**Tracked solar panel installation robot**

**Who and why**
- We build solar parks in deserts and make our own field equipment. Crews now lift every module by hand.
- We need a tracked robot that carries a pack of modules along the rack and lays them. People bolt them down.

**The job**
- Modules: 2278 x 1134 x 35 mm, 32 kg.
- Rated loads: 100 kg at the gripper, 1500 kg for the pack.
- Picks up a pack of 30 flat modules from the ground, on pallets with 100 mm fork openings.
- Lays a module with its middle 2.8 m to either side of the machine's centreline, 1.5 m above the ground.
- Tool flange to ISO 9409-1-125-6-M10, for our other tools.

**Ground and travel**
- 4 km/h on level ground.
- Slopes to 12 degrees along the machine, with the robot's base brought level. The driver may choose which way it faces.
- Mean ground pressure under 50 kPa fully loaded; ground clearance 250 mm.

**Size**
- At most 9 t without modules, 3.0 m wide and 6.0 m long when ready to travel.

**Duty and environment**
- Ten-hour shifts with no mains on site, at up to 20 kW on average.
- Sand, sun, -10 to +45 °C; laying continues in wind up to 10 m/s.

**Safety**
- People work beside it. Stop functions to ISO 13849-1, PL d.
- No single fault in the grip may drop a module.

**Making and cost**
- 40 machines a year.
- Cost aim: EUR 280,000 each, parts and labour.
- The maker is a steel fabricator with its own machining. Tooling must pay for itself within a year's machines, and two fitters with a crane assemble each one.
- Our mechanics repair it in the field, so wearing parts must be obtainable anywhere.

---

**What the loads ask of the ground**

The heaviest case is 8.0 t of machine, 1.5 t of pack and 0.1 t at the gripper: 9.6 t, or 94 kN. Two tracks with 2396 mm between axles and 500 mm shoes bear on 2.40 m², so the pressure is 39 kPa. Shoes of 300 mm would give 66 kPa. Shoes of 450 mm would give 44, but leave the last 22 mm of each drive motor bare, 210 mm above the ground; 500 mm covers it, at some cost in turning drag. The frames' cross members stand 297 mm above the ground.

Each track has an 18 kW motor and a 70:1 planetary hub: 125 × 70 × 0.85 = 7.4 kN m, or 32 kN at the 229 mm pitch radius. A 12-degree slope takes 20 kN, and soft sand perhaps 19 kN more, against 65 kN from both. At 350 degrees a second the sprocket drives 5 km/h.

Chains, sprockets, rollers, idlers and hubs are bought excavator-type parts. Sprockets cut to drawing couldn't be had in the field, so the hubs are ordered to the trade sprocket's bolt circle, drawn as 12 screws on 242 mm. The maker welds the S355 frames.

**Where the arm stands**

An arm on one flank, 0.7 m off centre, would need 3.5 m to lay on the other side. In the middle of the roof it needs 2.8 m both ways. A steel pedestal therefore passes through the body and carries the arm's foot at 2250 mm.

The lower arm is 1100 mm long; the wrist lies 2100 mm out from the elbow and 200 mm above it. With the lower arm at its 80-degree limit and the gripper hanging 640 mm below the wrist, a module's middle reaches about 3.3 m at 1.5 m height.

**A pack that tips**

A pack left flat on forks stays far out in front. Tipped up until the tines stand 10 degrees from plumb, its centre comes 0.9 m nearer and the machine shortens from 5.38 to 4.52 m. So the carrier both lifts and tips.

- *Lift.* Two 80 mm rams drive parallel links 920 mm long. At 16 MPa they raise 43 kN at the worst end of travel, against 15 kN of pack plus the carrier. Right down and level, the 45 mm tines lie 28 to 73 mm above the ground and enter the pallet.
- *Tip.* One 100 mm ram gives 126 kN × 0.134 m = 16.8 kN m. The flat pack asks 14.7 kN × 0.717 m = 10.6 kN m.
- *Tines.* Half the pack bends each by 4.2 kN m: 103 MPa in a 45 x 120 mm section of S355.

Wind limits this pose. At 10 degrees from plumb a module's weight holds it with 36 N m, and a 4 m/s wind pushes with about 17. In stronger wind the controller lays the pack back to 70 degrees from plumb, where 169 N m faces about 108 at 10 m/s. Tilt sensors on the posts and a wind sensor on the roof govern this. The first modules of a full pack are always taken laid back: upright, they leave 0.48 m to the body, and gripper and wrist need 0.7 m. At 10 degrees a gust of 4 × √(36 / 17) = 5.8 m/s tips one out, and laying back takes 12 s; laid back, 10 × √(169 / 108) = 12.5 m/s does, and a 10 m/s wind brings such gusts. Clamps must hold the outermost module by its ends, and move on to the next while the gripper still presses on the pack. Their drive, and how they follow a pack that shrinks from 1050 mm to nothing, are still to be worked out.

**Levelling along one axis**

Levelling only the arm's foot would leave the pack tilted, so the whole deck turns on two pins over the rear cross member. Two 100 mm rams give 251 kN × 0.562 m = 141 kN m at their shortest lever. The flat pack takes 55 kN m, which lets the centre of the remaining 5.7 t or so lie up to 1.5 m ahead of the pins.

The range is 14 degrees nose up and 3 nose down, where the skirts are about 50 mm from the shoes. The machine therefore works facing downhill. There the flat pack overhangs the tracks' front contact by 1.8 m, and the machine balances it if its own centre lies 0.34 m behind that contact. That is the tipping point itself. With the loaded arm stretched out ahead, the centre lies about 1.1 m behind the contact: 2.3 t of tracks and frames 1.24 m behind it and 4.4 t of deck, body and arm's foot 1.56 m behind, less 0.6 t of carrier 0.99 m ahead and 0.74 t of arm and load 0.33 m ahead, leave 8.9 t m against the pack's 2.7. So the tail needs no ballast.

**Six axes, and one spring for the worst**

With the arm far out, J2 is asked for about 11.8 kN m, an estimate still to be tested. A 7 kW motor on a 250:1 cycloidal reducer gives 33.5 × 250 × 0.85 = 7.1 kN m. A larger drive for J2 alone would be one more costly size. Instead a gas cylinder pulls with about 27 kN on a 226 mm lever at 80 degrees, 6.1 kN m. That leaves 5.7 kN m there, and an estimated 6.9 at J2's worst angle. J2 and J3 then share one size of motor and reducer, which serves the cost aim.

| Axis | Asked, estimated | Rated |
|---|---|---|
| J1, on a 12-degree side slope | 3 kN m | 6.0 kN m |
| J2, after the balancer, at -10 °C | 7.0 kN m | 7.1 kN m |
| J3 | 6.1 kN m | 7.1 kN m |
| J4, J5 | 0.9 kN m | 1.3 kN m |
| J6, load 30 mm off centre, and seal drag | 0.06 kN m | 0.68 kN m |

Main bearings are built into the reducers. J2 and J3 may peak at 17.5 kN m.

A kilogram at the wrist costs J2 31 N m, so forearm and wrist housing are A356 aluminium. Turret, lower arm and elbow are ductile iron, and the base is grey iron. All are sand cast: 40 sets a year repay patterns, but not dies. Draft is one degree or more, and machining is kept to faces, seats and holes.

**Holding a module when a hose fails**

Modules lie in the pack without gaps, so suction takes them by the glass. Eight 125 mm cups hang on aluminium T-slot sections. Two pumps with 20 l reservoirs each serve four cups placed round the module's middle. At 60 kPa of vacuum four cups hold 2.9 kN, against 0.98 kN of rated load. That is a straight pull. Near plumb the load hangs by friction, and asks for a coefficient of at least 0.98 / 2.9 = 0.34; whether dusty glass gives it must be measured before release.

**Power without mains**

A 200 kWh battery would weigh about 1.7 t, take most of the mass margin and still need charging. A direct diesel drive would be sized for the 85 kW peak. A 20 kW diesel set and a 60 kWh battery split average from peak. Ten hours at 20 kW burn about 60 l, and the tank holds 140.

Two walls part the engine from battery, fuel and electrics. The engine's air enters at the front panel and leaves through the roof.

**Body and frames**

Deck and carrier are welded from S355 tube, bar and laser-cut plate. The shell is 2 mm sheet, folded at the edges. Only its four ball corners need a press tool, and one serves all four.

**Cables that twist instead of pull**

The harness passes the hollow J1 reducer, enters the lower arm on J2's axis, leaves on J3's and passes the hollow J4 reducer. Clips close to the joints would concentrate the twist, so long lengths stay free. At J1 about 1.1 m lies on the axis: 180 / 1.1 = 164 degrees a metre. At J4 it is 300 / 1.3 = 231. Both are to be proved on torsion cable. A rotary union with slip ring carries vacuum, air, power and data over J6. Hoses bow out to each ram near its barrel's pin.

**Assembly and service**

1. Weld the track frames; fit rollers, drives and chains.
2. Pin on the deck, bolt down the pedestal, then pin on the carrier.
3. Lower power units and racks onto the deck from above.
4. Lower the finished shell over them.
5. Build the arm on the pedestal, from its base outward, and thread the harness.
6. Fit gripper and fabric jacket; test stops and vacuum.

Three top-hung doors give daily access; a screwed front panel leads to the hydraulic unit.

**Check against the brief**

- Loads: 1500 kg met by estimate, to be tested. 100 kg isn't shown: J2 has under 2% in hand on an estimated torque. That must be worked out from the links' real masses before release, and J2 needs a larger drive if it comes out above 7.1 kN m.
- Pack of 30: met; 1050 mm of modules on a 1170 mm carriage. Pallet entry: met on flat ground.
- Reach: met, 3.3 m. Tool flange: met, six M10 on 125 mm with an 80 mm pilot and a 10 mm dowel hole.
- Speed: met, 5 km/h. Ground pressure: met, 39 kPa. Clearance: met, 297 mm under the cross members; the drive motors hang lower, but wholly over the 500 mm shoes.
- Slope: met facing downhill, 14 degrees, with 3.3 times the balance that a flat pack asks, by estimate and to be tested; facing uphill only 3. Side slopes are not levelled.
- Mass: met by estimate, 8.0 t; to be weighed.
- Width: met, 2.66 m over the tilt sensors, with the gripper turned lengthwise. Length: met, 5.38 m with forks flat.
- Ten-hour shift: fuel suffices. The 20 kW set has nothing over for losses, so the controller keeps the set running after work until the battery is full, and the shift starts with 60 kWh in hand; to be tested.
- Sand and temperature: missed below 0 °C, otherwise to be tested. The battery's cells mustn't be charged below 0 °C, so its coolant circuit needs a heater, which isn't in the model yet. The balancer is charged to pull its 27 kN at the greatest heat inside the jacket, taken as 60 °C in the sun and still to be measured. That is 100 bar with the lower arm upright, or 100 × 293 / 333 = 88 bar when it is filled at 20 °C. Much more overloads J2 with the lower arm leaning back, where balancer and load pull the same way. At -10 °C it then pulls 27 × 263 / 333 = 21.3 kN, which leaves J2 11.8 - 21.3 × 0.226 = 7.0 kN m at 80 degrees, against 7.1 rated.
- Wind: missed for the pack until clamps hold it in gusts; a module on the arm is to be tested.
- PL d: stop buttons, scanners and radio have two channels each; to be validated.
- Grip fault: missed. If one vacuum circuit is lost, the other's four cups hold the load in a straight pull, but one data line commands both circuits, so a false release can drop the module. Each circuit must get a controller and a data line of its own, which costs more rings in the union. How each controller judges for itself that a module may be let go, and the second line's way through the harness, are still to be worked out. Neither this nor the pack's clamps are in the model that follows, and it can't be released before both are made.
- Volume, tooling and labour: the processes suit 40 a year; payback and hours not costed. Payback, and the hours of two fitters with a crane, are to be worked out before release.
- Cost: not costed, so EUR 280,000 isn't shown; parts and labour must first be priced. The shared J2 and J3 drive, bought track parts and single press tool serve it.
- Field repair: met for the tracks; chains, sprockets, rollers and idlers are trade items, with the hubs ordered to the sprockets' bolt circle. Not shown for the arm: balancer, rotary union and jacket need sources in the trade, or spares carried with the machine if the buyer agrees, who is still to be asked.

design.py (build123d, millimetres) builds the pieces and their assembly, and ends with product, the parts list, where each made piece names the folder of its shop programs. Its other words: bodies: what moves as one, the first standing still; joins: how the copies of a body hold; joints: a tree, each at 0 in the pose drawn; loops: pins that close a linkage; couples: gears, screws, belts and cables; rolls: how it runs on the floor; cables: drawn only; order: each copy with the way it comes from, and how far; show: about six seconds of the product at work; along: threaded on before the wire is fixed; slings: cloth or cord fast to two bodies; yearly: how many are made in a year; spec: the ratings, loads, sizes and flows of such a product; drives: what moves each axis; tools: tool points with their payload. Part 1 of 6:

FILE: design.py
"""Tracked solar module installation robot: crawler, levelling deck, body, tipping fork carrier, six-axis arm in a jacket, vacuum gripper."""

import math
from bisect import bisect
from collections import defaultdict, namedtuple
from itertools import accumulate, zip_longest

from build123d import *


# ---- Fasteners and fits. Cap screws are of class 12.9; each screw without a lock nut is set with threadlocker
PITCH = {3: 0.5, 4: 0.7, 5: 0.8, 6: 1, 8: 1.25, 10: 1.5, 12: 1.75, 16: 2, 20: 2.5}
CLEAR = {3: 3.4, 4: 4.5, 5: 5.5, 6: 6.6, 8: 9, 10: 11, 12: 13.5, 16: 17.5, 20: 22}
CAP_HEAD = {3: (5.5, 2.5), 4: (7, 3), 5: (8.5, 4), 6: (10, 5), 8: (13, 6), 10: (16, 8), 12: (18, 10), 16: (24, 14), 20: (30, 17)}  # ISO 4762: head, key
BUTTON_HEAD = {5: (9.5, 2.75, 3), 6: (10.5, 3.3, 4), 8: (14, 4.4, 5), 10: (17.5, 5.5, 6)}  # ISO 7380: head, height, key
HEXAGON = {5: (8, 3.5, 4.7), 6: (10, 4, 5.2), 8: (13, 5.3, 6.8), 10: (16, 6.4, 8.4), 12: (18, 7.5, 10.8), 16: (24, 10, 14.8), 20: (30, 12.5, 18)}  # flats, head, nut
LOCK_COLLAR = {8: (12.2, 10.4, 9.2), 10: (15, 12.8, 11.4), 12: (16.9, 14.4, 14.4)}  # ISO 7040: the collar's two diameters, and the whole height
WASHER = {6: (6.4, 12, 1.6), 8: (8.4, 16, 1.6), 12: (13, 24, 2.5)}  # ISO 7089
SHOULDER = (8, 10, 6, 11, 13, 5.5)  # ISO 7379: shoulder and its length, thread and its length, head and its height
CIRCLIP = (28.6, 1.5, 1.6)  # DIN 471, 30 mm: groove, thickness, slot
PIN_PLAY, PIN_HEAD, PIN_TAIL, PIN_RELIEF, PIN_LOCK = 0.1, 8, 2, 1, 8  # a pin is locked by one screw through its head
PILOT_PLAY, LEAD_IN, BUSH_PRESS, BUSH_CHAMFER = 0.2, 1, 0.06, 0.6
BASE_DOWEL = (12, 40)  # ISO 2338: one locates each end of the pedestal, and a diamond pin clocks it
# Each face of an arm reducer is centred by its pilot and clocked by a shouldered diamond pin, whose narrow lands let the pin's hole lie 0.2 nearer or further out
CLOCK_SHANK, CLOCK_HEAD, CLOCK_LAND, CLOCK_PRESS = (8, 10), (10, 10), 2, 0.02  # the shank is pressed into the link; the head slides into the reducer's hole with PIN_PLAY
DOWEL_DEPTH, DOWEL_BORE_DEPTH = CLOCK_HEAD[1] + 0.3, 14  # the reducer's hole is blind, and shuts the head in
DIAMOND_PRESS, DIAMOND_COLLAR, COLLAR_SEAT = 0.03, (16, 3), (17, 3.2)  # the diamond pin's collar lies shut in between the two joint faces
PIN_D, BUSH_D, EYE_T, LUG_PLATE, LUG_GAP, FORK_THROAT = 40, 44, 40, 25, 42, 16  # pivots: an eye with a wrapped bush between two lugs
PIVOT_GRIP = 2 * LUG_PLATE + LUG_GAP
DRAFT, STOCK, TOOLING_D = 1, 4, 6.6  # sand castings; the holes by which they are screwed to the mill's plate
EDGE_BREAK = 0.3  # all cut edges of sheet and plate, vent slots too, are broken so far before bending and coating; they are drawn square
VENT, DRAIN = 7, 18  # holes in welded hollows

X, Y, Z = Vector(1, 0, 0), Vector(0, 1, 0), Vector(0, 0, 1)
SIDE = Plane.XZ
Section = namedtuple("Section", "w h wall")
Fold = namedtuple("Fold", "t width legs radius")  # flat legs between square bends of that inner radius
Ram = namedtuple("Ram", "bore rod tube closed stroke pin eye eye_w fork base piston gland kg foot_pin", defaults=[0])


def polar(radius, angle):
    return radius * math.cos(math.radians(angle)), radius * math.sin(math.radians(angle))


def ring(diameter, count, start=0):
    return [polar(diameter / 2, start + 360 * k / count) for k in range(count)]


def corners(dx, dy, at=(0, 0)):
    return [(at[0] + i * dx / 2, at[1] + j * dy / 2) for i in (-1, 1) for j in (-1, 1)]


def facing(origin, normal, x_dir=None):
    return Plane(origin, x_dir=x_dir or (Y if abs(Vector(normal).X) > 0.9 else X), z_dir=normal)


def at(origin, normal=Z, x_dir=None):
    return facing(origin, normal, x_dir).location


def point(place, *p):
    return tuple((place * Pos(*p)).position)


# ---- Motors and reducers, as sold
EFFICIENCY = 0.85

Motor = namedtuple("Motor", "frame length flange pilot pcd screw shaft reach kw torque top_rpm kg")
LARGE_MOTOR = Motor(180, 310, 20, 114.3, 200, 12, 35, 79, 7, 33.5, 4000, 34)
MEDIUM_MOTOR = Motor(130, 230, 14, 110, 145, 8, 22, 55, 2.6, 10, 4000, 11)
SMALL_MOTOR = Motor(110, 200, 12, 95, 130, 8, 19, 45, 2, 7, 4500, 7)
TRACK_MOTOR = Motor(230, 140, 18, 200, 265, 12, 42, 72, 18, 125, 4200, 34)  # a disc motor, so short that it stands over the shoes
MOTOR_PILOT, KEY_PROUD, CARRIER_PILOT = 3, 3, 5
SHAFT_KEY = {19: (6, 18), 22: (6, 18), 35: (10, 18), 42: (12, 56)}  # a shaft's key: its width to DIN 6885, and its length
SHAFT_END = {19: (6, 16, 20), 22: (8, 19, 20), 35: (12, 28, 30), 42: (16, 36, 35)}  # DIN 332 D: a shaft's tapped centre, its depth, and the length of the input gear's screw
GEAR_END, GEAR_WALL = 25, 8  # an input gear stands so far past the shaft's end; its screw is sunk in it, and bears on this wall

# Reducers: the case sits on z = 0 with its spigot below, the carrier's face is at z = rise
Reducer = namedtuple("Reducer", "flange body pcd screw count lip spigot rise back carrier pilot out_screw out_spots hollow offset motor ratio limit kg nose", defaults=[CARRIER_PILOT])
BASE_REDUCER = Reducer(550, 470, 510, 16, 12, 40, 70, 110, 84, 400, 260, 16, [polar(165, s * a) for s in (1, -1) for a in (45, 67.5, 90, 112.5, 135)], 90, 140, LARGE_MOTOR, 210, 12250, 160)
MAIN_REDUCER = Reducer(400, 330, 366, 16, 12, 40, 60, 130, 30, 290, 180, 16, ring(230, 12, 15), 0, 0, LARGE_MOTOR, 250, 17500, 102)
ROLL_REDUCER = Reducer(376, 320, 348, 10, 12, 25, 45, 70, 60, 250, 170, 12, ring(218, 8, 22.5), 50, 92, MEDIUM_MOTOR, 155, 4900, 44)
WRIST_REDUCER = Reducer(220, 180, 200, 8, 8, 18, 30, 45, 15, 150, 70, 12, ring(110, 10)[1:], 0, 0, None, 155, 3060, 14)
TOOL_REDUCER = Reducer(190, 150, 170, 8, 8, 16, 30, 45, 18, 125, 60, 8, ring(100, 12, 15), 0, 0, SMALL_MOTOR, 115, 1500, 9)
TRACK_REDUCER = Reducer(356, 300, 330, 12, 16, 24, 20, 67, 30, 276, 200, 16, ring(242, 12), 0, 0, TRACK_MOTOR, 70, 16000, 88, 150)

# ---- Undercarriage
TRACK_Y, SHOE_W, TRACK_PITCH, SHOES, SPROCKET_TEETH = 925, 500, 135, 46, 21
SHOE_T, GROUSER, LINK_OUT, LINK_IN, LINK_GAP, LINK_T, BUSHING_D = 8, 17, 27, 37, 52, 32, 42
LINK_ANGLE = 2 * 360 / SPROCKET_TEETH  # a link spans the chord over two teeth
CHAIN_R = TRACK_PITCH / 2 / math.sin(math.radians(LINK_ANGLE / 2))
AXLE_Z = CHAIN_R + LINK_OUT + SHOE_T + GROUSER
SPROCKET_X, HUMP, SPROCKET_T, TOOTH_TIP = 690, 25, 40, 13
WHEELBASE = (SHOES / 2 - 180 / LINK_ANGLE) * TRACK_PITCH
IDLER_X, IDLER_R = SPROCKET_X - WHEELBASE, CHAIN_R * math.cos(math.tau / SPROCKET_TEETH) - LINK_IN - 0.1
ROLLER_R, ROLLER_XS, ROLLER_BOLTS = 62, [-1330 + 400 * k for k in range(5)], corners(90, 214)
ROLLER_Z = AXLE_Z - CHAIN_R + LINK_IN + ROLLER_R + 0.1
TOP_ROLLER_X, TOP_ROLLER_R, TOP_ROLLER_UP, TOP_ROLLER_BOLTS = SPROCKET_X - WHEELBASE / 2, 32, 38, corners(80, 170)
BEAM_FROM, BEAM_TO, BEAM_LOW, BEAM_EDGE, BEAM_TOP, BEAM_W, BEAM_T, BEAM_R = -1470, 440, 175, 210, 425, 270, 8, 20
TRACK_BEAM = Fold(BEAM_T, BEAM_TO - BEAM_FROM, (BEAM_TOP - BEAM_EDGE - BEAM_R - BEAM_T, BEAM_W - 2 * (BEAM_R + BEAM_T), BEAM_TOP - BEAM_EDGE - BEAM_R - BEAM_T), BEAM_R)
ROLLER_RAIL, RAIL_FROM = Section(40, 40, 0), -1800
GUARD_NOSE, GUARD_T, DRIVE_PLATE_T, DRIVE_GUSSET = -1850, 12, 40, (110, 15)
BULKHEAD_X, BULKHEAD_T, BULKHEAD_END = -1140, 25, BEAM_TO - 12  # the first bears the idler's thrust of up to 140 kN, the last the drive plate
BEAM_STRAP, BEAM_STRAP_X = (90, 180, 6), 345  # on the outer side, over the joint with the rear cross member
SLIDE_PLAY = 2  # above and beside the idler's blocks, which slide between the roller rails and the upper rails
GREASE_AT, GREASE_WINDOW = 320, (50, 70)  # the tensioner's valve behind the idler's axle, and the way to it
CROSS_MEMBER, CROSS_XS, BELLY = Section(250, 100, 12), (305, -1090), 297
TAIL_PLATE, TAIL_PLATE_X, TAIL_SLOT, TAIL_SLOTS = (1040, 240, 30), 860, (120, 40), corners(400, 85, (0, -15))  # with four slots for lashing hooks
TAIL_ARM_Y, TAIL_ARM_T, LUG_WRAP = 420, 15, (100, 30)  # arms and lugs reach this far over a cross member's top, and are this high there
BEAM_INSIDE, CROSS_Z, CROSS_TOP = TRACK_Y - BEAM_W / 2, BELLY + CROSS_MEMBER.h / 2, BELLY + CROSS_MEMBER.h
CROSS_BACKS, CROSS_FLAT = [x + CROSS_MEMBER.w / 2 for x in CROSS_XS], BELLY + 2 * CROSS_MEMBER.wall

# ---- Levelling: the deck pitches on two pins over the rear cross member
# The rams' two ends are the stops of its 17 degrees; at either, the skirts stand 50 clear of the grousers. Their barrels hang on the deck, with their hoses
LEVEL_PIVOT, LEVEL_RANGE, LEVEL_BASE, LEVEL_TIP, LEVEL_Y, MAIN_BEAM_Y = (440, 600), (-3, 14), (-910, 355), (-400, 745), 300, 530
LEVEL_CYLINDER = Ram(100, 56, 115, 610, 210, PIN_D, 80, EYE_T, 0, 30, 60, 60, 36)
WORK_MPA, RELIEF_MPA = 16, 18

# ---- Deck and body
BODY_L, BODY_W, BODY_H, BODY_R, SKIN = 2780, 2050, 1360, 140, 2
DECK_Z, DECK_LOW, DECK_NOSE, NOSE_LOW, SKIRT_RISE, FLOOR_PLATE, SKIRT_T = 880, 680, -2210, 726, (-1700, 0), 12, 6
DECK_UNDER, ROOF_Z = DECK_Z - FLOOR_PLATE, DECK_Z + BODY_H
FLAT_L, FLAT_W = BODY_L - 2 * BODY_R, BODY_W - 2 * BODY_R
DECK_BEAM, OUTRIGGER = Section(100, 150, 10), Section(60, 100, 5)
DECK_CROSS_XS, OUTRIGGER_XS = (-1340, -250, 410, 1280), (-1600, -400, 1000)
BEAM_UNDER, SLOT_HALF = DECK_UNDER - DECK_BEAM.h, MAIN_BEAM_Y - DECK_BEAM.w / 2
REAR_SKIRT = Fold(SKIRT_T, DECK_UNDER - DECK_LOW, (0, FLAT_W, 0), BODY_R - SKIRT_T)
SIDE_LAMP, REAR_LAMP, LAMP_D = (695, 785), (760, 790), 64
# Three safety scanners, whose fields close round the machine, and a stop button at each corner of the nose
NOSE_GUARD, NOSE_STOP, TAIL_GUARD, GUARD_SCREWS, GUARD_HOLE = (790, 812), (940, 790), (1050, 760), corners(80, 36, (0, -8)), 24
CABLE_HOLES = {"near": (545, -330), "far": (545, 330), "hoses": (-1150, 345), "sensors": (-1150, -345)}
CABLE_HOLE_D, DECK_EARTH_AT, EXHAUST_AT, EXHAUST_D, EXHAUST_HOLE = 100, (340, 400), (1305, -870), 56, 70  # the exhaust's size is over its lagging

# Pedestal, under the roof
PEDESTAL_D, PEDESTAL_T, PEDESTAL_FLANGE, PEDESTAL_FLANGE_T, PEDESTAL_BORE = 600, 10, 760, 25, 540
PEDESTAL_STOCK = 5  # on each flange's joint face: it is faced, drilled and reamed after welding
PEDESTAL_WINDOW, PEDESTAL_WINDOWS = (230, 440, 12), [(angle, z) for angle in range(45, 360, 90) for z in (330, 880)]  # the J1 motor passes through them

# Carrier lift, under the pack
LINK_LENGTH, LINK_Y, LINK_R, LIFT_RANGE = 920, 424, 45, (-37, 33)
LOWER_PIVOT, UPPER_PIVOT, LIFT_BASE, LIFT_EAR = (-1465, 685), (-1480, 910), (-1450, 400), (665, 112)

FOOT_T, FOOT_IN, WIDE_FOOT_HOLE = 6, 18, 12  # the generator's feet, over a metre apart, have ISO 273 coarse holes for M10
UNITS = {"Generator": ((720, -700), (1100, 520, 900)), "Battery": ((965, 20), (680, 600, 820)), "Chiller": ((1110, 660), (400, 520, 850)), "Fuel tank": ((590, 715), (580, 470, 640)),
         "Arm cabinet": ((-845, 690), (660, 520, 1000)), "Hydraulic unit": ((-900, 0), (700, 500, 760)), "Compressor": ((-370, -480), (420, 340, 420)), "Service battery": ((0, -620), (220, 320, 230)),
         "Fuse cabinet": ((-350, -820), (440, 280, 600)), "Vacuum reservoir": ((-425, 0), (230, 520, 620)), "Master switch": ((0, -885), (220, 150, 300))}
COWL_AT, COWL, GRILLE_T, GRILLE_SLOT, GRILLE_PITCH = (690, -640), (800, 280), 6, (20, 130), (28, 140)  # the radiator's way out through the roof
ENGINE_CORNER, ENGINE_WALL_LEGS, ENGINE_WALL_FOOT = (165, -436), (34, 1156, 24), 14  # two walls part the engine from the battery, the fuel and the electrics
ENGINE_WALL, ENGINE_END_WALL = (Fold(3, width, ENGINE_WALL_LEGS, 4) for width in (1170, 540))
RACK = Fold(6, 660, (150, 1090), 9)
RACKS, CABLE_RUN = {"power": (-70, 600), "control": (-920, -600)}, {"power": 362, "control": 290}  # the cables rise this far before a rack, beyond their plugs
RACK_FEET, RACK_BAYS, BAY = corners(80, 560, (65, 0)), [(210 + 345 * i, y) for i in range(3) for y in (-165, 165)], (320, 270)

# ---- Carrier. The forks' frame has its origin in the heel: x runs along the carriage, the plates' y along the tines.
# Level and right down, the tines lie 28 to 73 above the ground with nothing below them, and enter a pallet's 100 mm opening; the posts pass its two ends, and are the pack's side stops.
# The pack lies on the tines by its weight, and stands as steep as this only while the wind sensor reads under 4 m/s. In more wind the controller holds it 70 degrees from plumb
# by the tilt sensors, where a module lies fast at 12 m/s and the arm reaches the last one. Above 12 m/s the work stops, and the pack is laid flat, as it is on the move.
HEEL, PACK_LEAN, TIP_RANGE = (-2810, 915), 10, (0, 90)
MODULE_L, MODULE_W, MODULE_T, PACK_COUNT = 2278, 1134, 35, 5
MODULE_RIM, MODULE_FLANGE, MODULE_SEAL, GLASS_T = 10, 30, 2, 5
SPACER_D, SPACER_PLAY = 70, 0.6
HEEL_TUBE, CARRIAGE_RAIL, POST, TINE = Section(140, 100, 10), Section(60, 80, 4), Section(140, 60, 4), Section(45, 120, 0)
FORK_W, CARRIAGE_L, TINE_L, TINE_Y, RAIL_YS = 2400, 1170, 1150, 330, (620, 960)
POST_CAP_T, PACK_SENSOR_AT, SENSOR_PAD = 6, (0, 570), (44, 10)  # on each post's outer side, above its sole
HEEL_R, POST_X = 2 * HEEL_TUBE.wall, POST.w / 2 - TINE.w
TIP_PIVOT, TIP_CRANK, TIP_BASE, TIP_GAP = (170, -150), (15, -259), (-1995, 663), 122
PLATFORM_TUBE, PLATFORM_AT = Section(120, 120, 12), (-2500, 800)
LIFT_CYLINDER = Ram(80, 45, 95, 519, 325, PIN_D, 76, EYE_T, LUG_GAP, 14, 32, 34, 22)  # its ports face inboard, clear of the link above it
TIP_PIN_D = 50  # the pin at the tip ram's foot spans the width of its barrel
TIP_CYLINDER = Ram(100, 56, 115, 482, 278, PIN_D, 80, EYE_T, 0, 20, 40, 42, 30, TIP_PIN_D)
PIVOT_BORES = (PIN_D, BUSH_D, TIP_PIN_D)

# ---- Shell, doors and ladders
WALL_H = BODY_H - BODY_R
SIDE_WALL, END_WALL = (Fold(SKIN, width, (WALL_H, 0), BODY_R - SKIN) for width in (FLAT_L, FLAT_W))
CORNER_POST = Fold(SKIN, WALL_H, (0, 0), BODY_R - SKIN)
FRAME, SILL = Section(40, 40, 4), Section(40, 40, 5)  # tube and angle
SILL_XS, SILL_YS = (-1100, -550, 0, 550, 1100), (-700, 700)
SILL_SCREWS = [(x, s * (BODY_W / 2 - SKIN - FRAME.w / 2)) for x in SILL_XS for s in (-1, 1)] + [(s * (BODY_L / 2 - SKIN - FRAME.w / 2), y) for y in SILL_YS for s in (-1, 1)]
DOOR_LOW, DOOR_HIGH, DOOR_GAP, DOOR_LAP = 910, 2070, 2, 10
SIDE_DOOR, REAR_DOOR = (-1180, 1180), (-560, 760)
SIDE_VENT, REAR_VENT, FAR_VENT = (640, 1540, 380, 580), (490, 1495, 340, 390), (120, 1540, 380, 580)  # middle, width, height
VENT_SLOT, VENT_PITCH = (40, 5), (47, 14)
FRONT_VENT, FRONT_SLOT, FRONT_PITCH = (100, 1600, 1200, 580), (140, 10), (150, 18)  # the main intake, 0.36 m2
HATCH, HATCH_LAP, HATCH_FRAME_T = (100, 1510, 1200, 940), 30, 6  # the intake is a screwed panel; behind it lie the hydraulic unit's filter, filler and valves
HATCH_SCREWS = [(HATCH[0] + i * (HATCH[2] + HATCH_LAP) / 3 - (HATCH[2] + HATCH_LAP) / 2, HATCH[1] + j * (HATCH[3] + HATCH_LAP) / 2) for i in range(4) for j in (-1, 0, 1) if j or i in (0, 3)]
HANDLE_XS, HANDLE_Z, HANDLE_SCREWS = (HATCH[0] - 300, HATCH[0] + 300), 1935, [(-60, 0), (60, 0)]
FAN_D, FAN_DEPTH, FAN_FLANGE, FAN_FLANGE_T, FAN_HOLES, FAN_SPACING, FAN_RAIL = 200, 51, 220, 5, 188, 280, (24, 640, 6)  # behind the far vent
LATCH_Z, SIDE_LATCHES, REAR_LATCH, LATCH, LATCH_HOLE = 995, (-380, 450), -80, 110, 92
BOLT_LAP, BOLT_TRAVEL, BOLT_PLAY = 10, 14, 1  # a latch's bolt lies behind the sill
HINGE_IN, HINGE_Z, HINGE_L, HINGE_LEAF, HINGE_R, HINGE_PIN = 250, DOOR_HIGH - DOOR_GAP / 2, 100, 28, 8, 8
DOOR_FRAME, DOOR_RAIL_ZS, STILE_IN, SIDE_STILES, REAR_STILES = Section(20, 30, 2), (1065, 2040), 38, (-560, 380), (100,)
STRUT, STRUT_NEWTONS, STRUT_LUG_T = Ram(18, 10, 22, 354, 250, SHOULDER[0], 18, 9, 0, 6, 20, 40, 0.45), {"Side": 800, "Rear": 450}, 12
STRUT_HEAD, STRUT_FOOT = (255, 52), (615, 66)  # below the hinge and behind the skin, on the door and on the post
DOOR_BAR_SCREWS, DOOR_PLATE_SCREWS = [(-1115 + 210 * k, 1130) for k in range(3)], [(-410, 1710), (-185, 1710), (-297, 1930)]
LIDAR_AT, ANTENNA_AT, ROOF_BOW_XS = (-1170, -800), (-1100, 700), (-480, 640, 1110)
AERIAL_AT, BEACON_AT, WIND_SENSOR_AT = (-800, 700), (-300, 750), (-950, 820)  # behind the arm
ON_ROOF = {"Lidar": LIDAR_AT, "Antenna": ANTENNA_AT, "Aerial": AERIAL_AT, "Beacon": BEACON_AT, "Wind sensor": WIND_SENSOR_AT}
STRINGER_YS, ROOF_HOLE, ROOF_SQUEEZE = (-800, -480, 480), PEDESTAL_FLANGE + 16, 2  # under the hoop and the way round the arm
STOP_BUTTONS, RESET_BUTTON, BUTTON_HOLE = {"near": (-900, 1590), "far": (900, 1590), "rear": (-625, 1450)}, (820, 1590), 22.3
LADDER_RAIL, LADDER_BRACKET, RUNG_D, RUNG_WALL, RUNG_PITCH = Section(30, 30, 2), Section(40, 40, 0), 25, 2, 280
LADDER_X, LADDER_YS, LADDER_LOW, LADDER_TOP, LADDER_REACH, LADDER_BEND, LADDER_FOOT_T = BODY_L / 2 + LADDER_BRACKET.w + LADDER_RAIL.w / 2, (-960, -680), 720, 2400, 270, 90, 6
LADDER_SCREWS, LADDER_RUNG_Z = [(-860, 800), (-760, 800)], 1000
STEP_YS, STEP_LOW, STEP_RUNGS, STEP_FROM = (800, 1000, 1200), 830, 4, 780
STEP_SCREWS = [(y, z) for z in (850, 1690) for y in (830, 865)]
STEP_BACKING = (94, 300, 10)  # inside the wall, welded to the door post
HOOP_X, HOOP_Y, HOOP_L, HOOP_H, HOOP_BEND, HOOP_D, HOOP_STAY = 450, -800, 480, 260, 75, 30, 170

# ---- Arm. In each link's frame x points to the tool, z up, y to the near side. The jacket hides all of it
ARM_X, ARM_Z = 80, 2250
SHOULDER_OUT, SHOULDER_UP, LOWER_ARM, ELBOW_UP, FOREARM, FLANGE_OUT = 320, 600, 1100, 200, 2100, 220
POSE = {"J1": 0, "J2": 4, "J3": 6.5, "J4": 0, "J5": 88, "J6": -9}
RANGE = {"J1": (-180, 180), "J2": (-60, 80), "J3": (-150, 70), "J4": (-300, 300), "J5": (-120, 120), "J6": (-360, 360)}
SPEED = {"J1": 100, "J2": 90, "J3": 95, "J4": 130, "J5": 125, "J6": 200}
BASE_FOOT, BASE_FOOT_T, BASE_H, BASE_WALL, BASE_RING_T = 740, 34, 150, 20, 50
BASE_BOLTS, BASE_DOWELS = ring(680, 8, 22.5), ring(680, 2, 45)  # M20
WEB_HALF, WEB_T, WEB_RIM, HUB_RING, EAR_AT = 65, 24, 28, 206, 222  # the ribbed walls of turret and elbow
FLOOR_D, FLOOR_T, FLOOR_SEAT = 440, 40, 38
TURRET_J2 = (SHOULDER_OUT, SHOULDER_UP - BASE_H - BASE_REDUCER.rise)
BALANCER_BACK, BALANCER_CRANK, BALANCER_BOSS = 650, 230, 72
TURRET_ANCHOR = (SHOULDER_OUT - BALANCER_BACK, TURRET_J2[1])
BALANCER = Ram(63, 36, 125, 415, 275, 30, 64, 28, LUG_GAP, 8, 14, 18, 17)
GAS_ROOM, GAS_PORT, BREATHER, BREATHER_AT, GAS_BAR = (71, 109), 10, 5, 22, 100  # between the balancer's two tubes; it is charged with the lower arm upright
SWIVEL_RING, SWIVEL_BALL, SWIVEL_W, SWIVEL_PLAY = (47, 18), 40.7, 22, 0.06  # spherical plain bearing GE 30 to ISO 12240-1, in the barrel's eye
POST_FLANGE, POST_FLANGE_T, POST_D, POST_SPIGOT, POST_SCREWS = 124, 20, 70, (66, 6), ring(98, 8, 22.5)
POST_FILLET = 4  # at the root of the balancer's post, whose journal is hardened and ground like a pin
# J2 ends on a buffer: a sleeve on a post that stands on the reducer's flange, met by two ears of the lower arm a little past the range
BUFFER_AT, BUFFER_ANGLE, BUFFER, BUFFER_GRIP, OVERTRAVEL, STOP_EAR_R = 235, 45, (60, 80, 50), 0.5, 3, 25  # below the level, ahead of J2; post, sleeve and its length
BUFFER_FOOT_T, BUFFER_POST_L = 40, 90
HUB_D, HUB_HALF, HUB_ROOM, HUB_FLOOR, ARM_WALL, LUG_T, LUG_R = 356, 95, 296, 30, 13, 40, 28
LOWER_ARM_Y = -(WEB_HALF + MAIN_REDUCER.rise + HUB_HALF)
LOWER_ARM_ROWS = [(0, -140, 140, -74, 74, 3.5, 0), (200, -138, 138, -74, 74, 3.5, 0), (480, -112, 120, -72, 72, 3.2, 0), (760, -96, 104, -70, 70, 3, 0), (950, -106, 110, -72, 72, 3.2, 0), (LOWER_ARM, -112, 112, -74, 74, 3.5, 0)]
HUB_COVER_T, HUB_COVER_SCREWS = 3, ring(326, 4, 45)
CUP_BACK, CUP_FRONT, CUP_R, CUP_ROOM, CUP_RING_T = 310, 520, 196, 178, 36  # the elbow's cup for J4
WRIST_AT = FOREARM - CUP_FRONT - ROLL_REDUCER.rise
FOREARM_FLANGE_T, FOREARM_WALL, CHEEK_IN, CHEEK_OUT, CHEEK_R = 26, 11, -150, -180, 112
CHEEK_ROOT, RIB_IN, RIB_HIGH, RIB_END, MOTOR_LAND = 104, 88, 140, WRIST_AT - 80, 82  # two ribs carry the tube's top and bottom on along the cheek, each side of the J5 motor
FOREARM_ROWS = [(12, -88, 88, -88, 88, 2, 0), (300, -84, 84, -84, 84, 2, 0), (620, -82, 80, -80, 80, 2.2, 0), (820, -120, 78, -84, 84, 2.6, 0), (980, -170, 72, -92, 92, 3.5, 0), (1040, -174, 70, -94, 94, 4, 0)]
BELT_SPAN, PULLEY_TEETH, BELT_PITCH, BELT_W, PULLEY_W, PULLEY_GAP, PULLEY_SCREW = 288, 28, 8, 20, 26, 2, (5, 10)  # GT 8M
BELT_TAKE_UP, MOTOR_SLOT = 2, 10  # the J5 motor slides this far each way in its slots
PULLEY_R = PULLEY_TEETH * BELT_PITCH / math.tau - 0.69
BELT_COVER_R, BELT_COVER_H, BELT_COVER_WALL, COVER_SLEEVE = 43, 37, 2.5, (6.4, 9, 6)
BELT_COVER_SCREWS = [(-BELT_SPAN / 2, -54), (-BELT_SPAN / 2, 54)]
WRIST_SIDE, WRIST_SIDE_T, WRIST_HALF, WRIST_RING_T, WRIST_REAR, WRIST_SEAT_D = CHEEK_IN + WRIST_REDUCER.rise, 26, 97, 30, 82, 26
TOOL_FLANGE_D, TOOL_FLANGE_T, TOOL_PILOT, TOOL_PCD = 160, 20, 80, 125  # ISO 9409-1-125-6-M10
TOOL_BORE, TOOL_RECESS, TOOL_DOWEL, DOWEL_AT = 25, 6, (10, 24), polar(TOOL_PCD / 2, 30)
WRIST_FRONT = FLANGE_OUT - TOOL_FLANGE_T - TOOL_REDUCER.rise
# At J2 and at J3 a bracket on two of the reducer's screws leads the harness over the lower arm's hub, to a grommet on the axis
HARNESS_D, HARNESS_BEND, HARNESS_ANGLE = 48, 60, {"J2": 240, "J3": 60}  # the bundle, its bend radius, and where each bracket stands about its axis
HARNESS_BRACKET, BRACKET_FROM = Fold(6, 150, (135, 200), 14), 145  # its foot begins so far from the axis
HARNESS_CLAMP, CLAMP_COVER, CLAMP_SCREWS, CLAMP_AT = (30, 86, 66), 3, [(0, -33), (0, 33)], 175  # DIN 3015-1, group 6
HUB_HOLE, HUB_GROMMET = 70, (56, 80, 4)  # the hole in each hub cover; its grommet's bore, rim and lips
# A rotary union with slip ring lies round the tool flange: its hub is screwed to the adapter, and the fork of its case straddles a screw head of the J6 reducer
UNION_D, UNION_BORE, UNION_H, UNION_GAP, UNION_FORK, FORK_PLAY = 260, 162, 47, 2, (30, 5), 0.4
UNION_FOOT, UNION_NECK, UNION_PCD, UNION_THREAD = (224, 20), (196, 38), 200, 18  # the hub's two steps, and its tapped holes
UNION_SCREWS = ring(UNION_PCD, 4, 45)
UNION_INLETS = [polar(114, a) for a in (37, 48, 59, -59, -48, -37)]  # near vacuum and supply, far vacuum and supply, data, air
UNION_OUTLETS = [polar(UNION_PCD / 2, a) for a in (261, 297, 81, 117, 99, 63)]

# ---- Gripper: z points away from the flange, y along the spine to the far side
ADAPTER, ADAPTER_T, ADAPTER_SCREWS, ADAPTER_BORE = (240, 300), 15, corners(200, 240), 70
CENTRING_BORE, CENTRING_L, CENTRING_PLAY, DOWEL_HOLE = 50, 14, 0.08, 10.2
SPINE, SPINE_L, SPINE_X, RAIL = (40, 120), 2000, 100, 40  # aluminium T-slot sections, slot 8
SLOT_MOUTH, SLOT_LIP, SLOT_W, SLOT_DEEP, SLOT_NUT = 8.4, 4.3, 20, 12.2, (18, 22, 6)
CROSSBAR_L, CROSSBAR_YS, CUP_X, CUP_D, GRIP_DEPTH, MODULE_SHIFT = 740, (-780, -260, 260, 780), 340, 125, 420, -30
CLAMP_T = 5  # a steel plate spans the slot under each screw that hangs a crossbar; these are tightened to 10 N m
BOOM_FROM, BOOM_NEAR, BOOM_FAR, CAMERA_Y, SCANNER_Y, VALVE_Y = 200, 1450, 1000, -1290, 920, 520
CROSSBAR_Z, CROSSBAR_HOLES = ADAPTER_T + SPINE[1], [(CLEAR[8], (-SPINE_X, 0, SPINE_X)), (CLEAR[12], (-CUP_X, CUP_X))]

# ---- Jacket: tubes of coated fabric, each a near and a far panel with their seam in one plane.
# A row: inner edge x, z, outer edge x, z, bulge to the near side, to the far side, fullness, skew toward the lower arm, depth of the folds.
# A fold pattern: folds along the tube, folds round a panel, phase, share of the depth. A crease: its ends in x and z, and its width.
# Pleats: the depth of the concertina along the inner seam at each row.
Tube = namedtuple("Tube", "seam rows folds stations gores creases pleats", defaults=[(), ()])
NEAR, FAR, CLOTH_T, CUFF_T = -1, 1, 0.4, 2
JACKET_SKIRT = Tube(100, [(-480, 2300, 540, 2300, 500, 380, 2.3, 0, 10), (-540, 2450, 560, 2450, 520, 420, 2.3, 0, 44), (-530, 2600, 550, 2600, 490, 420, 2.4, 0.3, 48), (-545, 2760, 535, 2760, 490, 420, 2.7, 0.6, 36),
                          (-545, 2930, 525, 2930, 480, 420, 2.8, 0.6, 30), (-490, 3070, 480, 3070, 380, 410, 2.7, 0.8, 30), (-455, 3170, 440, 3170, 230, 390, 2.6, 1, 0)],
                    [(2.3, 2.6, 0.1, 0.6), (3.4, -1.7, 0.4, 0.45), (0.7, 4.3, 0.7, 0.35)], 22, 24)
JACKET_WAIST = Tube(100, [JACKET_SKIRT.rows[-1], (-455, 3240, 460, 3240, 215, 390, 2.6, 1, 36), (-460, 3400, 460, 3400, 230, 390, 2.6, 1, 38), (-470, 3470, 450, 3470, 230, 390, 2.6, 1, 0)],
                    [(2, 1.3, 0.2, 0.7), (1.5, -1.9, 0.6, 0.45)], 11, 24)
JACKET_HOOD = Tube(100, [JACKET_WAIST.rows[-1], (-480, 3560, 490, 3640, 280, 390, 2.6, 1, 40), (-520, 3660, 570, 3830, 360, 390, 2.6, 1, 70), (-565, 3710, 390, 4080, 490, 400, 2.7, 0.8, 70), (-615, 3725, 80, 4300, 535, 395, 2.9, 0.6, 58),
                         (-675, 3735, -320, 4430, 520, 355, 3, 0.3, 46), (-770, 3750, -680, 4420, 470, 260, 2.8, 0, 40), (-890, 3790, -900, 4370, 390, 180, 2.8, 0, 26), (-1010, 3830, -1020, 4260, 320, 110, 2.8, 0, 12), (-1110, 3860, -1110, 4150, 250, 60, 2.6, 0, 0)],
                   [(1.6, 3.1, 0.15, 0.35), (3.6, -1.2, 0.5, 0.3)], 32, 24,
                   [(-100, 4100, 300, 3600, 75), (480, 4020, 320, 3600, 60), (-430, 4220, -380, 4060, 55), (-930, 3970, -520, 3790, 70)])
NECK_AT, NECK_R, STRAP_W, STRAP_T = 130, 86, 25, 3  # webbing bands hold the sleeve on the forearm and on the last reducer
# Sleeve and mitten are drawn from the forearm's root, along -x; the others where they stand
CUFF_Z = -162
JACKET_SLEEVE = Tube(0, [(-NECK_AT, -NECK_R - 3.4, -NECK_AT, NECK_R + 3.4, NECK_R + 3.4, NECK_R + 3.4, 2, 0, 0), (-240, -110, -235, 106, 104, 104, 2, 0, 6), (-475, -118, -445, 108, 112, 120, 2.1, 0, 12), (-670, -175, -640, 112, 130, 165, 2.4, 0, 22),
                         (-945, -187, -920, 132, 145, 275, 3.2, 0.4, 22), (-1175, -184, -1165, 140, 155, 280, 3.3, 0.6, 20), (-1325, -154, -1325, 142, 150, 280, 3.2, 0.6, 0)],
                     [(1.6, 2.4, 0.3, 0.6), (3, -1.2, 0.1, 0.45)], 43, 14, pleats=(0, 18, 28, 40, 40, 40, 0))  # the pleats open as J5 straightens the wrist and bends it back
JACKET_MITTEN = Tube(0, [JACKET_SLEEVE.rows[-1], (-1352, -142, -1495, 153, 148, 280, 3.2, 0.6, 10), (-1370, -144, -1630, 92, 144, 275, 3.2, 0.4, 5), (-1382, -152, -1672, -53, 134, 250, 3.2, 0.4, 2), (-1388, CUFF_Z, -1643, CUFF_Z, 118, 118, 3.2, 0, 0)],
                     [(0.7, 2.4, 0.3, 0.6), (1.2, -1.2, 0.1, 0.45)], 10, 14)

# ---- Cables and hoses
BEND, UNDER_ROOF, LANE = 3.6, ROOF_Z - 70, 24  # bend radius in diameters; the highest run inside the body, and the step to the next
PORT_D, PORT_L, PORT_HOLE = 15, 12, 16  # M12 sockets and push-in unions, and the hole that passes one
ORANGE, GREEN, BLUE, VIOLET, YELLOW, EARTH = "#e8731a rubber", "#3d8a4a rubber", "#2a62b8 rubber", "#6a3d9a rubber", "#e6c619 rubber", "#b5c41e rubber"


# ================================================================ Features that many pieces share


def rounds(plane, spots, d, height, mode=Mode.ADD, taper=0):
    with BuildSketch(plane) as sketch:
        with Locations(*spots):
            Circle(d / 2)
    extrude(sketch.sketch, amount=height, dir=plane.z_dir, taper=taper, mode=mode)


def holes(plane, spots, d, depth):
    rounds(plane, spots, d, -depth, Mode.SUBTRACT)


def block(x0, x1, y0, y1, z0, z1, mode=Mode.ADD, radius=0):
    with BuildSketch(Plane.XY.offset(min(z0, z1))) as sketch:
        with Locations(((x0 + x1) / 2, (y0 + y1) / 2)):
            RectangleRounded(abs(x1 - x0), abs(y1 - y0), radius) if radius else Rectangle(abs(x1 - x0), abs(y1 - y0))
    extrude(sketch.sketch, amount=abs(z1 - z0), mode=mode)


def outline(points, radius=0):
    """A flat face through the corners; a corner's third number is its own radius."""
    with BuildSketch() as sketch:
        with BuildLine():
            Polyline(*[p[:2] for p in points], close=True)
        make_face()
        for p in points:
            if r := p[2] if len(p) > 2 else radius:
                fillet(sketch.vertices().sort_by_distance((p[0], p[1], 0))[0], r)
    return sketch.sketch


def rectangle(w, h, radius=0):
    return outline([(x * w / 2, y * h / 2) for x, y in ((-1, -1), (1, -1), (1, 1), (-1, 1))], radius)


def belted(*circles):
    """The face that a taut band round the circles (x, y, r) encloses; they run anticlockwise."""
    touch = []
    for (x0, y0, r0), (x1, y1, r1) in zip(circles, circles[1:] + circles[:1]):
        touch.append(math.degrees(math.atan2(y1 - y0, x1 - x0) - math.acos((r0 - r1) / math.hypot(x1 - x0, y1 - y0))))
    on = lambda c, a: Vector(c[:2]) + Vector(polar(c[2], a))
    with BuildSketch() as sketch:
        with BuildLine():
            for k, c in enumerate(circles):
                a, b = touch[k - 1], touch[k]
                ThreePointArc(on(c, a), on(c, a + (b - a) % 360 / 2), on(c, b))
                Line(on(c, b), on(circles[(k + 1) % len(circles)], b))
        make_face()
    return sketch.sketch


def prism(face, plane, height, mode=Mode.ADD, taper=0, both=False):
    extrude(plane * face, amount=height, dir=plane.z_dir, taper=taper, both=both, mode=mode)


def turned(profile, plane=Plane.XY, mode=Mode.ADD):
    """Revolves (radius, height) corners about the plane's normal."""
    revolve(plane.location * Plane.XZ.location * outline(profile), Axis(plane.origin, plane.z_dir), mode=mode)


def seat(plane, at, d, depth):
    """A pilot bore with its lead-in."""
    r = (d + PILOT_PLAY) / 2
    turned([(0, 0), (r + LEAD_IN, 0), (r, -LEAD_IN), (r, -depth), (0, -depth)], plane.shift_origin(plane.from_local_coords(at)), Mode.SUBTRACT)


def plate(face, thickness, *bores):
    """A cut plate on z = 0; bores are (diameter, places). Those for pins and bushes have a lead-in at each end."""
    with BuildPart() as part:
        prism(face, Plane.XY, thickness)
        for d, spots in bores:
            if d in PIVOT_BORES:
                half = [(0, 0), (d / 2 + LEAD_IN, 0), (d / 2, LEAD_IN)]
                for p in spots:
                    turned(half + [(r, thickness - z) for r, z in half[::-1]], facing(p, Z), Mode.SUBTRACT)
            else:
                holes(Plane.XY.offset(thickness), spots, d, thickness)
    return part.part


def bar(s, length, *bores):
    """A sawn length of box section (of flat bar, if it has no wall) along z; bores are (plane, diameter, depth, places)."""
    with BuildPart() as part:
        with BuildSketch():
            if s.wall:
                RectangleRounded(s.w, s.h, 2 * s.wall)
                RectangleRounded(s.w - 2 * s.wall, s.h - 2 * s.wall, s.wall, mode=Mode.SUBTRACT)
            else:
                Rectangle(s.w, s.h)
        extrude(amount=length)
        for plane, d, depth, spots in bores:
            holes(plane, spots, d, depth)
    return part.part


def bar_top(s):
    """A bar's +y face; its x runs along the bar."""
    return facing((0, s.h / 2, 0), Y, Z)


def legs_of(f):
    """The outer face of each leg of a folded sheet: x runs along the leg from its start, z into the metal."""
    planes = [Plane.XY]
    for leg in f.legs[:-1]:
        planes.append(Plane(planes[-1].location * Pos(leg + f.radius + f.t, 0, f.radius + f.t) * Rot(0, -90, 0)))
    return planes


def folded(f):
    for k, (plane, leg) in enumerate(zip(legs_of(f), f.legs)):
        if leg:
            prism(outline([(0, -f.width / 2), (leg, -f.width / 2), (leg, f.width / 2), (0, f.width / 2)]), plane, f.t)
        if k < len(f.legs) - 1:
            edge = plane.location * Plane.YZ.offset(leg).location * outline([(-f.width / 2, 0), (f.width / 2, 0), (f.width / 2, f.t), (-f.width / 2, f.t)])
            revolve(edge, Axis(plane.from_local_coords((leg, 0, f.radius + f.t)), -plane.y_dir), 90)


def window(plane, spots, w, h, depth, radius):
    with BuildSketch(plane) as sketch:
        with Locations(*spots):
            RectangleRounded(w, h, radius) if radius else Rectangle(w, h)
    extrude(sketch.sketch, amount=depth, dir=plane.z_dir, mode=Mode.SUBTRACT)


# ================================================================ Standard parts


def shank(d, length):
    tip = min(0.6, d * 0.12)
    return [(0, -length), (d / 2 - tip, -length), (d / 2, tip - length), (d / 2, 0)]


def socket(top, key, depth):
    with BuildSketch(Plane.XY.offset(top)) as sketch:
        RegularPolygon(key / 2, 6, major_radius=False)
    extrude(sketch.sketch, amount=-depth, mode=Mode.SUBTRACT)


def make_cap_screw(d, length):
    head, key = CAP_HEAD[d]
    with BuildPart() as screw:
        turned(shank(d, length) + [(head / 2, 0), (head / 2, 0.9 * d), (head / 2 - 0.09 * d, d), (0, d)])
        socket(d, key, 0.55 * d)
    return screw.part


def make_button_screw(d, length):
    head, height, key = BUTTON_HEAD[d]
    with BuildPart() as screw:
        turned(shank(d, length) + [(head / 2, 0), (head / 2, 0.15 * height), (0.43 * head, 0.5 * height), (0.24 * head, height), (0, height)])
        socket(height, key, 0.6 * height)
    return screw.part


def make_bolt(d, length):
    flats, height, _ = HEXAGON[d]
    with BuildPart() as bolt:
        with BuildSketch():
            RegularPolygon(flats / 2, 6, major_radius=False)
        extrude(amount=height)
        turned(shank(d, length) + [(0, 0)])
    return bolt.part


def make_nut(d):
    flats, _, height = HEXAGON[d]
    with BuildPart() as nut:
        with BuildSketch():
            RegularPolygon(flats / 2, 6, major_radius=False)
            Circle(d / 2, mode=Mode.SUBTRACT)
        extrude(amount=height)
    return nut.part


def make_lock_nut(d):
    wide, narrow, top = LOCK_COLLAR[d]
    with BuildPart() as nut:
        add(make_nut(d))
        turned([(d / 2, HEXAGON[d][2]), (wide / 2, HEXAGON[d][2]), (narrow / 2, top), (d / 2, top)])
    return nut.part


def make_sleeve(bore, d, length):
    with BuildPart() as sleeve:
        turned([(bore / 2, 0), (d / 2, 0), (d / 2, length), (bore / 2, length)])
    return sleeve.part


def make_set_screw(d, length):
    with BuildPart() as screw:
        turned(shank(d, length) + [(0, 0)])
        socket(0, d / 2, 0.6 * d)
    return screw.part

def make_shoulder_screw():
    """z = 0 is the shoulder's foot."""
    d, length, thread, deep, head, high = SHOULDER
    with BuildPart() as screw:
        turned(shank(thread, deep) + [(d / 2 - 0.02, 0), (d / 2 - 0.02, length), (head / 2, length), (head / 2, length + high), (0, length + high)])
        socket(length + high, d / 2, 0.6 * high)
    return screw.part


def make_dowel(d, length):
    with BuildPart() as dowel:
        turned([(0, 0), (0.4 * d, 0), (d / 2, d / 10), (d / 2, length - d / 10), (0.4 * d, length), (0, length)])
    return dowel.part


def relieve(d, land, z0, z1):
    """Cuts a pin's head to a diamond, with two lands that face along y."""
    with BuildSketch(Plane.XY.offset(z0)) as relief:
        Circle(d)
        add(outline([(x * way, y * way) for way in (1, -1) for x, y in ((land / 2, -d / 2), (d / 3, 0), (land / 2, d / 2))]), mode=Mode.SUBTRACT)
    extrude(relief.sketch, amount=z1 - z0, mode=Mode.SUBTRACT)


def make_clocking_pin():
    """Its shoulder lies on z = 0."""
    (d, deep), (head, high) = CLOCK_SHANK, CLOCK_HEAD
    with BuildPart() as pin:
        shank, r = (d + CLOCK_PRESS) / 2, (head - PIN_PLAY) / 2
        turned([(0, -deep), (0.4 * d, -deep), (shank, d / 10 - deep), (shank, 0), (r, 0), (r, high - 2 * LEAD_IN), (r - LEAD_IN, high), (0, high)])
        relieve(head, CLOCK_LAND, 0, high)
    return pin.part


def make_diamond_pin():
    """Its shank is a press fit, and its head bears on two lands that face along y."""
    (d, length), land = BASE_DOWEL, 3
    with BuildPart() as pin:
        shank, collar, seat = (d + DIAMOND_PRESS) / 2, DIAMOND_COLLAR[0] / 2, length / 2 - COLLAR_SEAT[1]
        top = seat + DIAMOND_COLLAR[1]
        turned([(0, 0), (0.4 * d, 0), (shank, d / 10), (shank, seat), (collar, seat), (collar, top), (d / 2, top), (d / 2, length - d / 10), (0.4 * d, length), (0, length)])
        relieve(d, land, top, length)
    return pin.part


def make_earth_stud():
    """A weld stud M8 with its lugs and nut."""
    with BuildPart() as stud:
        turned([(0, 0), (10, 0), (10, 12), (7.5, 12), (7.5, 19), (4, 19), (4, 24), (0, 24)])
    return stud.part


def make_circlip(d):
    groove, thickness, _ = CIRCLIP
    with BuildPart() as clip:
        with BuildSketch():
            with Locations((0, 0.02 * d)):
                Circle(groove / 2 + 0.09 * d)
            with Locations((0, -groove / 2)):
                Rectangle(0.4 * d, 0.28 * d)
            Circle(groove / 2, mode=Mode.SUBTRACT)
            with Locations((0, -groove / 2)):
                Rectangle(0.14 * d, 0.4 * d, mode=Mode.SUBTRACT)
        extrude(amount=thickness)
    return clip.part


def bush_bore(d):
    return d + BUSH_D - PIN_D


def make_bush(d):
    inner, outer, c = d / 2, (bush_bore(d) + BUSH_PRESS) / 2, BUSH_CHAMFER
    half = [(inner, c), (inner + c, 0), (outer - c, 0), (outer, 2 * c)]
    with BuildPart() as bush:
        turned(half + [(r, EYE_T - z) for r, z in half[::-1]])
    return bush.part


def pin_profile(d, grip):
    r, rim, end = (d - PIN_PLAY) / 2, d / 2 + 2 * PIN_LOCK, -grip - PIN_TAIL
    return [(0, PIN_HEAD), (rim - 1, PIN_HEAD), (rim, PIN_HEAD - 1), (rim, 0), (r - PIN_RELIEF, 0, 0.99 * PIN_RELIEF), (r - PIN_RELIEF, -2 * PIN_RELIEF, 0.99 * PIN_RELIEF), (r, -2 * PIN_RELIEF), (r, end + LEAD_IN), (r - LEAD_IN, end), (0, end)]


def locks(eyes, d=PIN_D):
    """Where the locking screws sit beside the pins."""
    return [(x + d / 2 + PIN_LOCK, y) for x, y in eyes]


def pinned(*eyes, d=PIN_D):
    return (d, eyes), (PIN_LOCK, locks(eyes, d))


def make_pin(d, grip):
    with BuildPart() as pin:
        turned(pin_profile(d, grip))
        holes(Plane.XY.offset(PIN_HEAD), locks([(0, 0)], d), CLEAR[PIN_LOCK], PIN_HEAD)
    return pin.part


def cylinder_eye(c, x, way, bore, fork=0):
    width, neck = (fork + 2 * LUG_PLATE, c.eye / 2 + FORK_THROAT + 8) if fork else (c.eye_w, c.eye / 2 + 8)
    rounds(facing((x, -width / 2, 0), Y), [(0, 0)], c.eye, width)
    block(x, x + way * neck, -width / 2, width / 2, -0.4 * c.eye, 0.4 * c.eye)
    if fork:
        block(x - c.eye / 2 - FORK_THROAT, x + c.eye / 2 + FORK_THROAT, -fork / 2, fork / 2, -c.eye, c.eye, Mode.SUBTRACT)
        holes(facing((x, width / 2, 0), Y), locks([(0, 0)], c.pin), PIN_LOCK, width)
    holes(facing((x, width / 2, 0), Y), [(0, 0)], bore, width)


def port_face(c):
    """The face of a ram's ports and of its stroke sensor's socket."""
    way = Y if c is LIFT_CYLINDER else Z
    return facing(way * (c.tube / 2 + 11), way)


def port_spots(c):
    """The two ports, and the socket between them."""
    return [(c.eye / 2 + 18 + c.base, 0), (c.closed - c.eye / 2 - 26 - FORK_THROAT * bool(c.fork) - c.gland, 0), (c.closed / 3, 0)]


def barrel_ends(c):
    return c.eye / 2 + 6, c.closed - c.eye / 2 - 14 - FORK_THROAT * bool(c.fork)


def make_cylinder_barrel(c):
    back, front = barrel_ends(c)
    with BuildPart() as barrel:
        turned([(0, back), (c.tube / 2 - 3, back), (c.tube / 2, back + 3), (c.tube / 2, front - 3), (c.tube / 2 - 3, front), (c.rod / 2 + 0.05, front),
                (c.rod / 2 + 0.05, front - c.gland), (c.bore / 2, front - c.gland), (c.bore / 2, back + c.base), (0, back + c.base)], Plane.YZ)
        cylinder_eye(c, 0, 1, c.foot_pin or c.pin)
        if c.bore > 30:  # ports and their valves; a door's strut is sealed
            rounds(port_face(c), port_spots(c)[:2], 30, (c.bore - c.tube) / 2 - 10)
        if c in (LEVEL_CYLINDER, LIFT_CYLINDER, TIP_CYLINDER):
            rounds(port_face(c), port_spots(c)[2:], 16, -14)
    return barrel.part


def make_cylinder_rod(c):
    tail, nose = c.eye / 2 + 6 + c.base, c.closed - c.eye / 2 - 6 - FORK_THROAT * bool(c.fork)
    with BuildPart() as rod:
        turned([(0, tail), (c.bore / 2 - 0.05, tail), (c.bore / 2 - 0.05, tail + c.piston), (c.rod / 2, tail + c.piston), (c.rod / 2, nose), (0, nose)], Plane.YZ)
        cylinder_eye(c, c.closed, -1, c.pin, c.fork)
    return rod.part


# ================================================================ Motors and reducers


def motor_spots(m, at=(0, 0)):
    return [(at[0] + x, at[1] + y) for x, y in ring(m.pcd, 4, 45)]


def make_motor_case(m):
    half, cut, stator, brake = m.frame / 2, m.frame * 0.31, -0.62 * m.length, -0.82 * m.length
    with BuildPart() as case:
        with BuildSketch():
            Rectangle(m.frame, m.frame)
            Circle(m.pcd / 2 + m.screw, mode=Mode.INTERSECT)
        extrude(amount=-m.flange)
        with BuildSketch(Plane.XY.offset(-m.flange)) as laminations:
            Rectangle(m.frame, m.frame)
            chamfer(laminations.vertices(), cut)
        extrude(amount=stator + m.flange)
        turned([(0, stator), (half - 5, stator), (half - 5, brake), (0.62 * half, brake), (0.58 * half, -m.length, 4), (0, -m.length)])  # brake and encoder housings
        turned([(0, 0), (m.pilot / 2, 0), (m.pilot / 2, MOTOR_PILOT - 0.5), (m.pilot / 2 - 0.5, MOTOR_PILOT), (0, MOTOR_PILOT)])
        rounds(facing((0, half - 8, stator - 18), Y), [(0, 0)], 28, 22)  # keyed socket for power and brake
        rounds(facing((0, half / 2, brake - 18), Y), [(0, 0)], 20, 22)  # keyed socket for the encoder
        turned([(0, MOTOR_PILOT)] + [(r + 0.05, z + dz) for (r, z), dz in zip(rotor_profile(m), (MOTOR_PILOT, 0.1, 0.1, -0.1, -0.1, 0.1, 0.1, -0.1, -0.1, -0.1))] + [(0, 11.9 - m.length)], mode=Mode.SUBTRACT)
        holes(Plane.XY, motor_spots(m), CLEAR[m.screw], m.flange)
    return case.part


def rotor_profile(m):
    """Journal, magnet drum, brake disc and encoder stub."""
    r, drum, front, back, disc = m.shaft / 2, 0.27 * m.frame, -m.flange - 10, -0.58 * m.length, -0.72 * m.length
    return [(r, 0), (r, front), (drum, front), (drum, back), (r, back), (r, disc), (0.34 * m.frame, disc), (0.34 * m.frame, disc - 8), (r / 2, disc - 8), (r / 2, 12 - m.length)]


def keyed_shaft(d, z0, z1):
    width, length = SHAFT_KEY[d]
    turned([(0, z0), (d / 2, z0), (d / 2, z1 - 0.5), (d / 2 - 0.5, z1), (0, z1)])
    block(0, d / 2 + KEY_PROUD, -width / 2, width / 2, z1 - 2 - length, z1 - 2)


def keyed_bore(d, z0, z1):
    width = SHAFT_KEY[d][0]
    holes(Plane.XY.offset(z1), [(0, 0)], d, z1 - z0)
    block(0, d / 2 + KEY_PROUD + 0.3, -width / 2, width / 2, z0, z1, Mode.SUBTRACT)


def make_motor_rotor(m):
    with BuildPart() as rotor:
        turned([(0, 0), *rotor_profile(m), (0, 12 - m.length)])
        keyed_shaft(m.shaft, 0, m.reach)
        holes(Plane.XY.offset(m.reach), [(0, 0)], *SHAFT_END[m.shaft][:2])
    return rotor.part


def case_spots(g):
    return ring(g.pcd, g.count, 180 / g.count)


def case_dowel(g):
    return [(g.pcd / 2, 0)]


def carrier_dowel(g):
    return [(math.hypot(*g.out_spots[0]), 0)]


def input_size(g):
    """The input gear's radius, and where it begins and ends along the axis."""
    return (g.motor.shaft / 2 + 9, MOTOR_PILOT + 2 - g.spigot, g.motor.reach + GEAR_END - g.spigot) if g.motor else (20, 4 - g.spigot, 20)


def carrier_profile(g, play=0):
    r, back = g.carrier / 2 + play, g.back - g.spigot + 1
    rib = (back + g.rise - 10) / 2
    return [(r, back - 10 * play), (r, rib - 8 - play), (r + 7, rib - 8 - play), (r + 7, rib + 8 + play), (r, rib + 8 + play), (r, g.rise)]


def make_reducer_case(g):
    r, top, (gear, start, stop) = g.body / 2, g.rise - 8, input_size(g)
    with BuildPart() as case:
        turned([(0, -g.spigot), (r - LEAD_IN, -g.spigot), (r, LEAD_IN - g.spigot), (r, 0), (g.flange / 2, 0), (g.flange / 2, g.lip), (r, g.lip), (r, top - 2), (r - 2, top), (0, top)])
        turned([(0, g.back - g.spigot + 0.5), *carrier_profile(g, 0.05), (0, g.rise)], mode=Mode.SUBTRACT)
        holes(Plane.XY.offset(g.lip), case_spots(g), CLEAR[g.screw], g.lip)
        if g is not TRACK_REDUCER:
            rounds(Plane.XY, case_dowel(g), CLOCK_HEAD[0], DOWEL_DEPTH, Mode.SUBTRACT)
        rounds(Plane.XY.offset(-g.spigot), [(g.offset, 0)], 2 * gear + 0.1, g.back + 1, Mode.SUBTRACT)
        if g.hollow:
            rounds(Plane.XY.offset(-g.spigot), [(0, 0)], g.hollow, g.back + 1, Mode.SUBTRACT)
        if g.motor:
            rounds(Plane.XY.offset(-g.spigot), [(g.offset, 0)], g.motor.pilot + 0.1, MOTOR_PILOT + 1, Mode.SUBTRACT)
            rounds(Plane.XY.offset(-g.spigot), motor_spots(g.motor, (g.offset, 0)), g.motor.screw, 2 * g.motor.screw, Mode.SUBTRACT)
    return case.part


def make_reducer_carrier(g):
    gear, start, stop = input_size(g)
    with BuildPart() as carrier:
        turned([(0, g.back - g.spigot + 1), *carrier_profile(g), (g.pilot / 2, g.rise), (g.pilot / 2, g.rise + 0.9 * g.nose), (g.pilot / 2 - 0.1 * g.nose, g.rise + g.nose), (0, g.rise + g.nose)])
        holes(Plane.XY.offset(g.rise), g.out_spots, g.out_screw, 2.25 * g.out_screw)
        if g is not TRACK_REDUCER:
            holes(Plane.XY.offset(g.rise), carrier_dowel(g), CLOCK_HEAD[0], DOWEL_DEPTH)
        if g.hollow:
            holes(Plane.XY.offset(g.rise + CARRIER_PILOT), [(0, 0)], g.hollow, g.rise + g.spigot)
            turned([(g.offset + way * (gear + 0.5), z) for way, z in ((-1, -g.spigot), (1, -g.spigot), (1, stop + 0.5), (-1, stop + 0.5))], mode=Mode.SUBTRACT)  # round the centre gear
        else:
            holes(Plane.XY.offset(stop + 0.5), [(0, 0)], 2 * gear + 1, g.rise + g.spigot)
    return carrier.part


def make_reducer_input(g):
    gear, start, stop = input_size(g)
    with BuildPart() as pinion:
        rounds(Plane.XY.offset(start), [(0, 0)], 2 * gear, stop - start)
        if g.motor:
            screw = SHAFT_END[g.motor.shaft][0]
            keyed_bore(g.motor.shaft, start, g.motor.reach - g.spigot)
            holes(Plane.XY.offset(stop), [(0, 0)], CLEAR[screw], GEAR_END)
            holes(Plane.XY.offset(stop), [(0, 0)], CAP_HEAD[screw][0] + 2, GEAR_END - GEAR_WALL)
        else:
            shaft = MEDIUM_MOTOR.shaft
            rounds(Plane.XY.offset(start), [(0, 0)], shaft, -(4 + PULLEY_GAP + PULLEY_W))
            block(0, shaft / 2 + KEY_PROUD, -3, 3, -g.spigot - PULLEY_GAP - PULLEY_W + 2, -g.spigot - PULLEY_GAP - 1)
    return pinion.part


# ================================================================ Undercarriage


def chain_pins():
    """The chain's pins in x and z, from the back of the sprocket up and over the carrier roller."""
    quarter, pins = 90 / LINK_ANGLE * TRACK_PITCH, []
    for k in range(SHOES):
        s = (k * TRACK_PITCH + quarter) % (SHOES * TRACK_PITCH)
        half, s = divmod(s, 2 * quarter + WHEELBASE)
        if s < 2 * quarter:
            x, z = polar(CHAIN_R, s / TRACK_PITCH * LINK_ANGLE - 90)
        else:
            x, z = 2 * quarter - s, CHAIN_R + (0 if half else HUMP * (1 - abs(2 * (s - 2 * quarter) / WHEELBASE - 1)))
        pins.append(Vector(IDLER_X - x, AXLE_Z - z) if half else Vector(SPROCKET_X + x, AXLE_Z + z))
    return pins
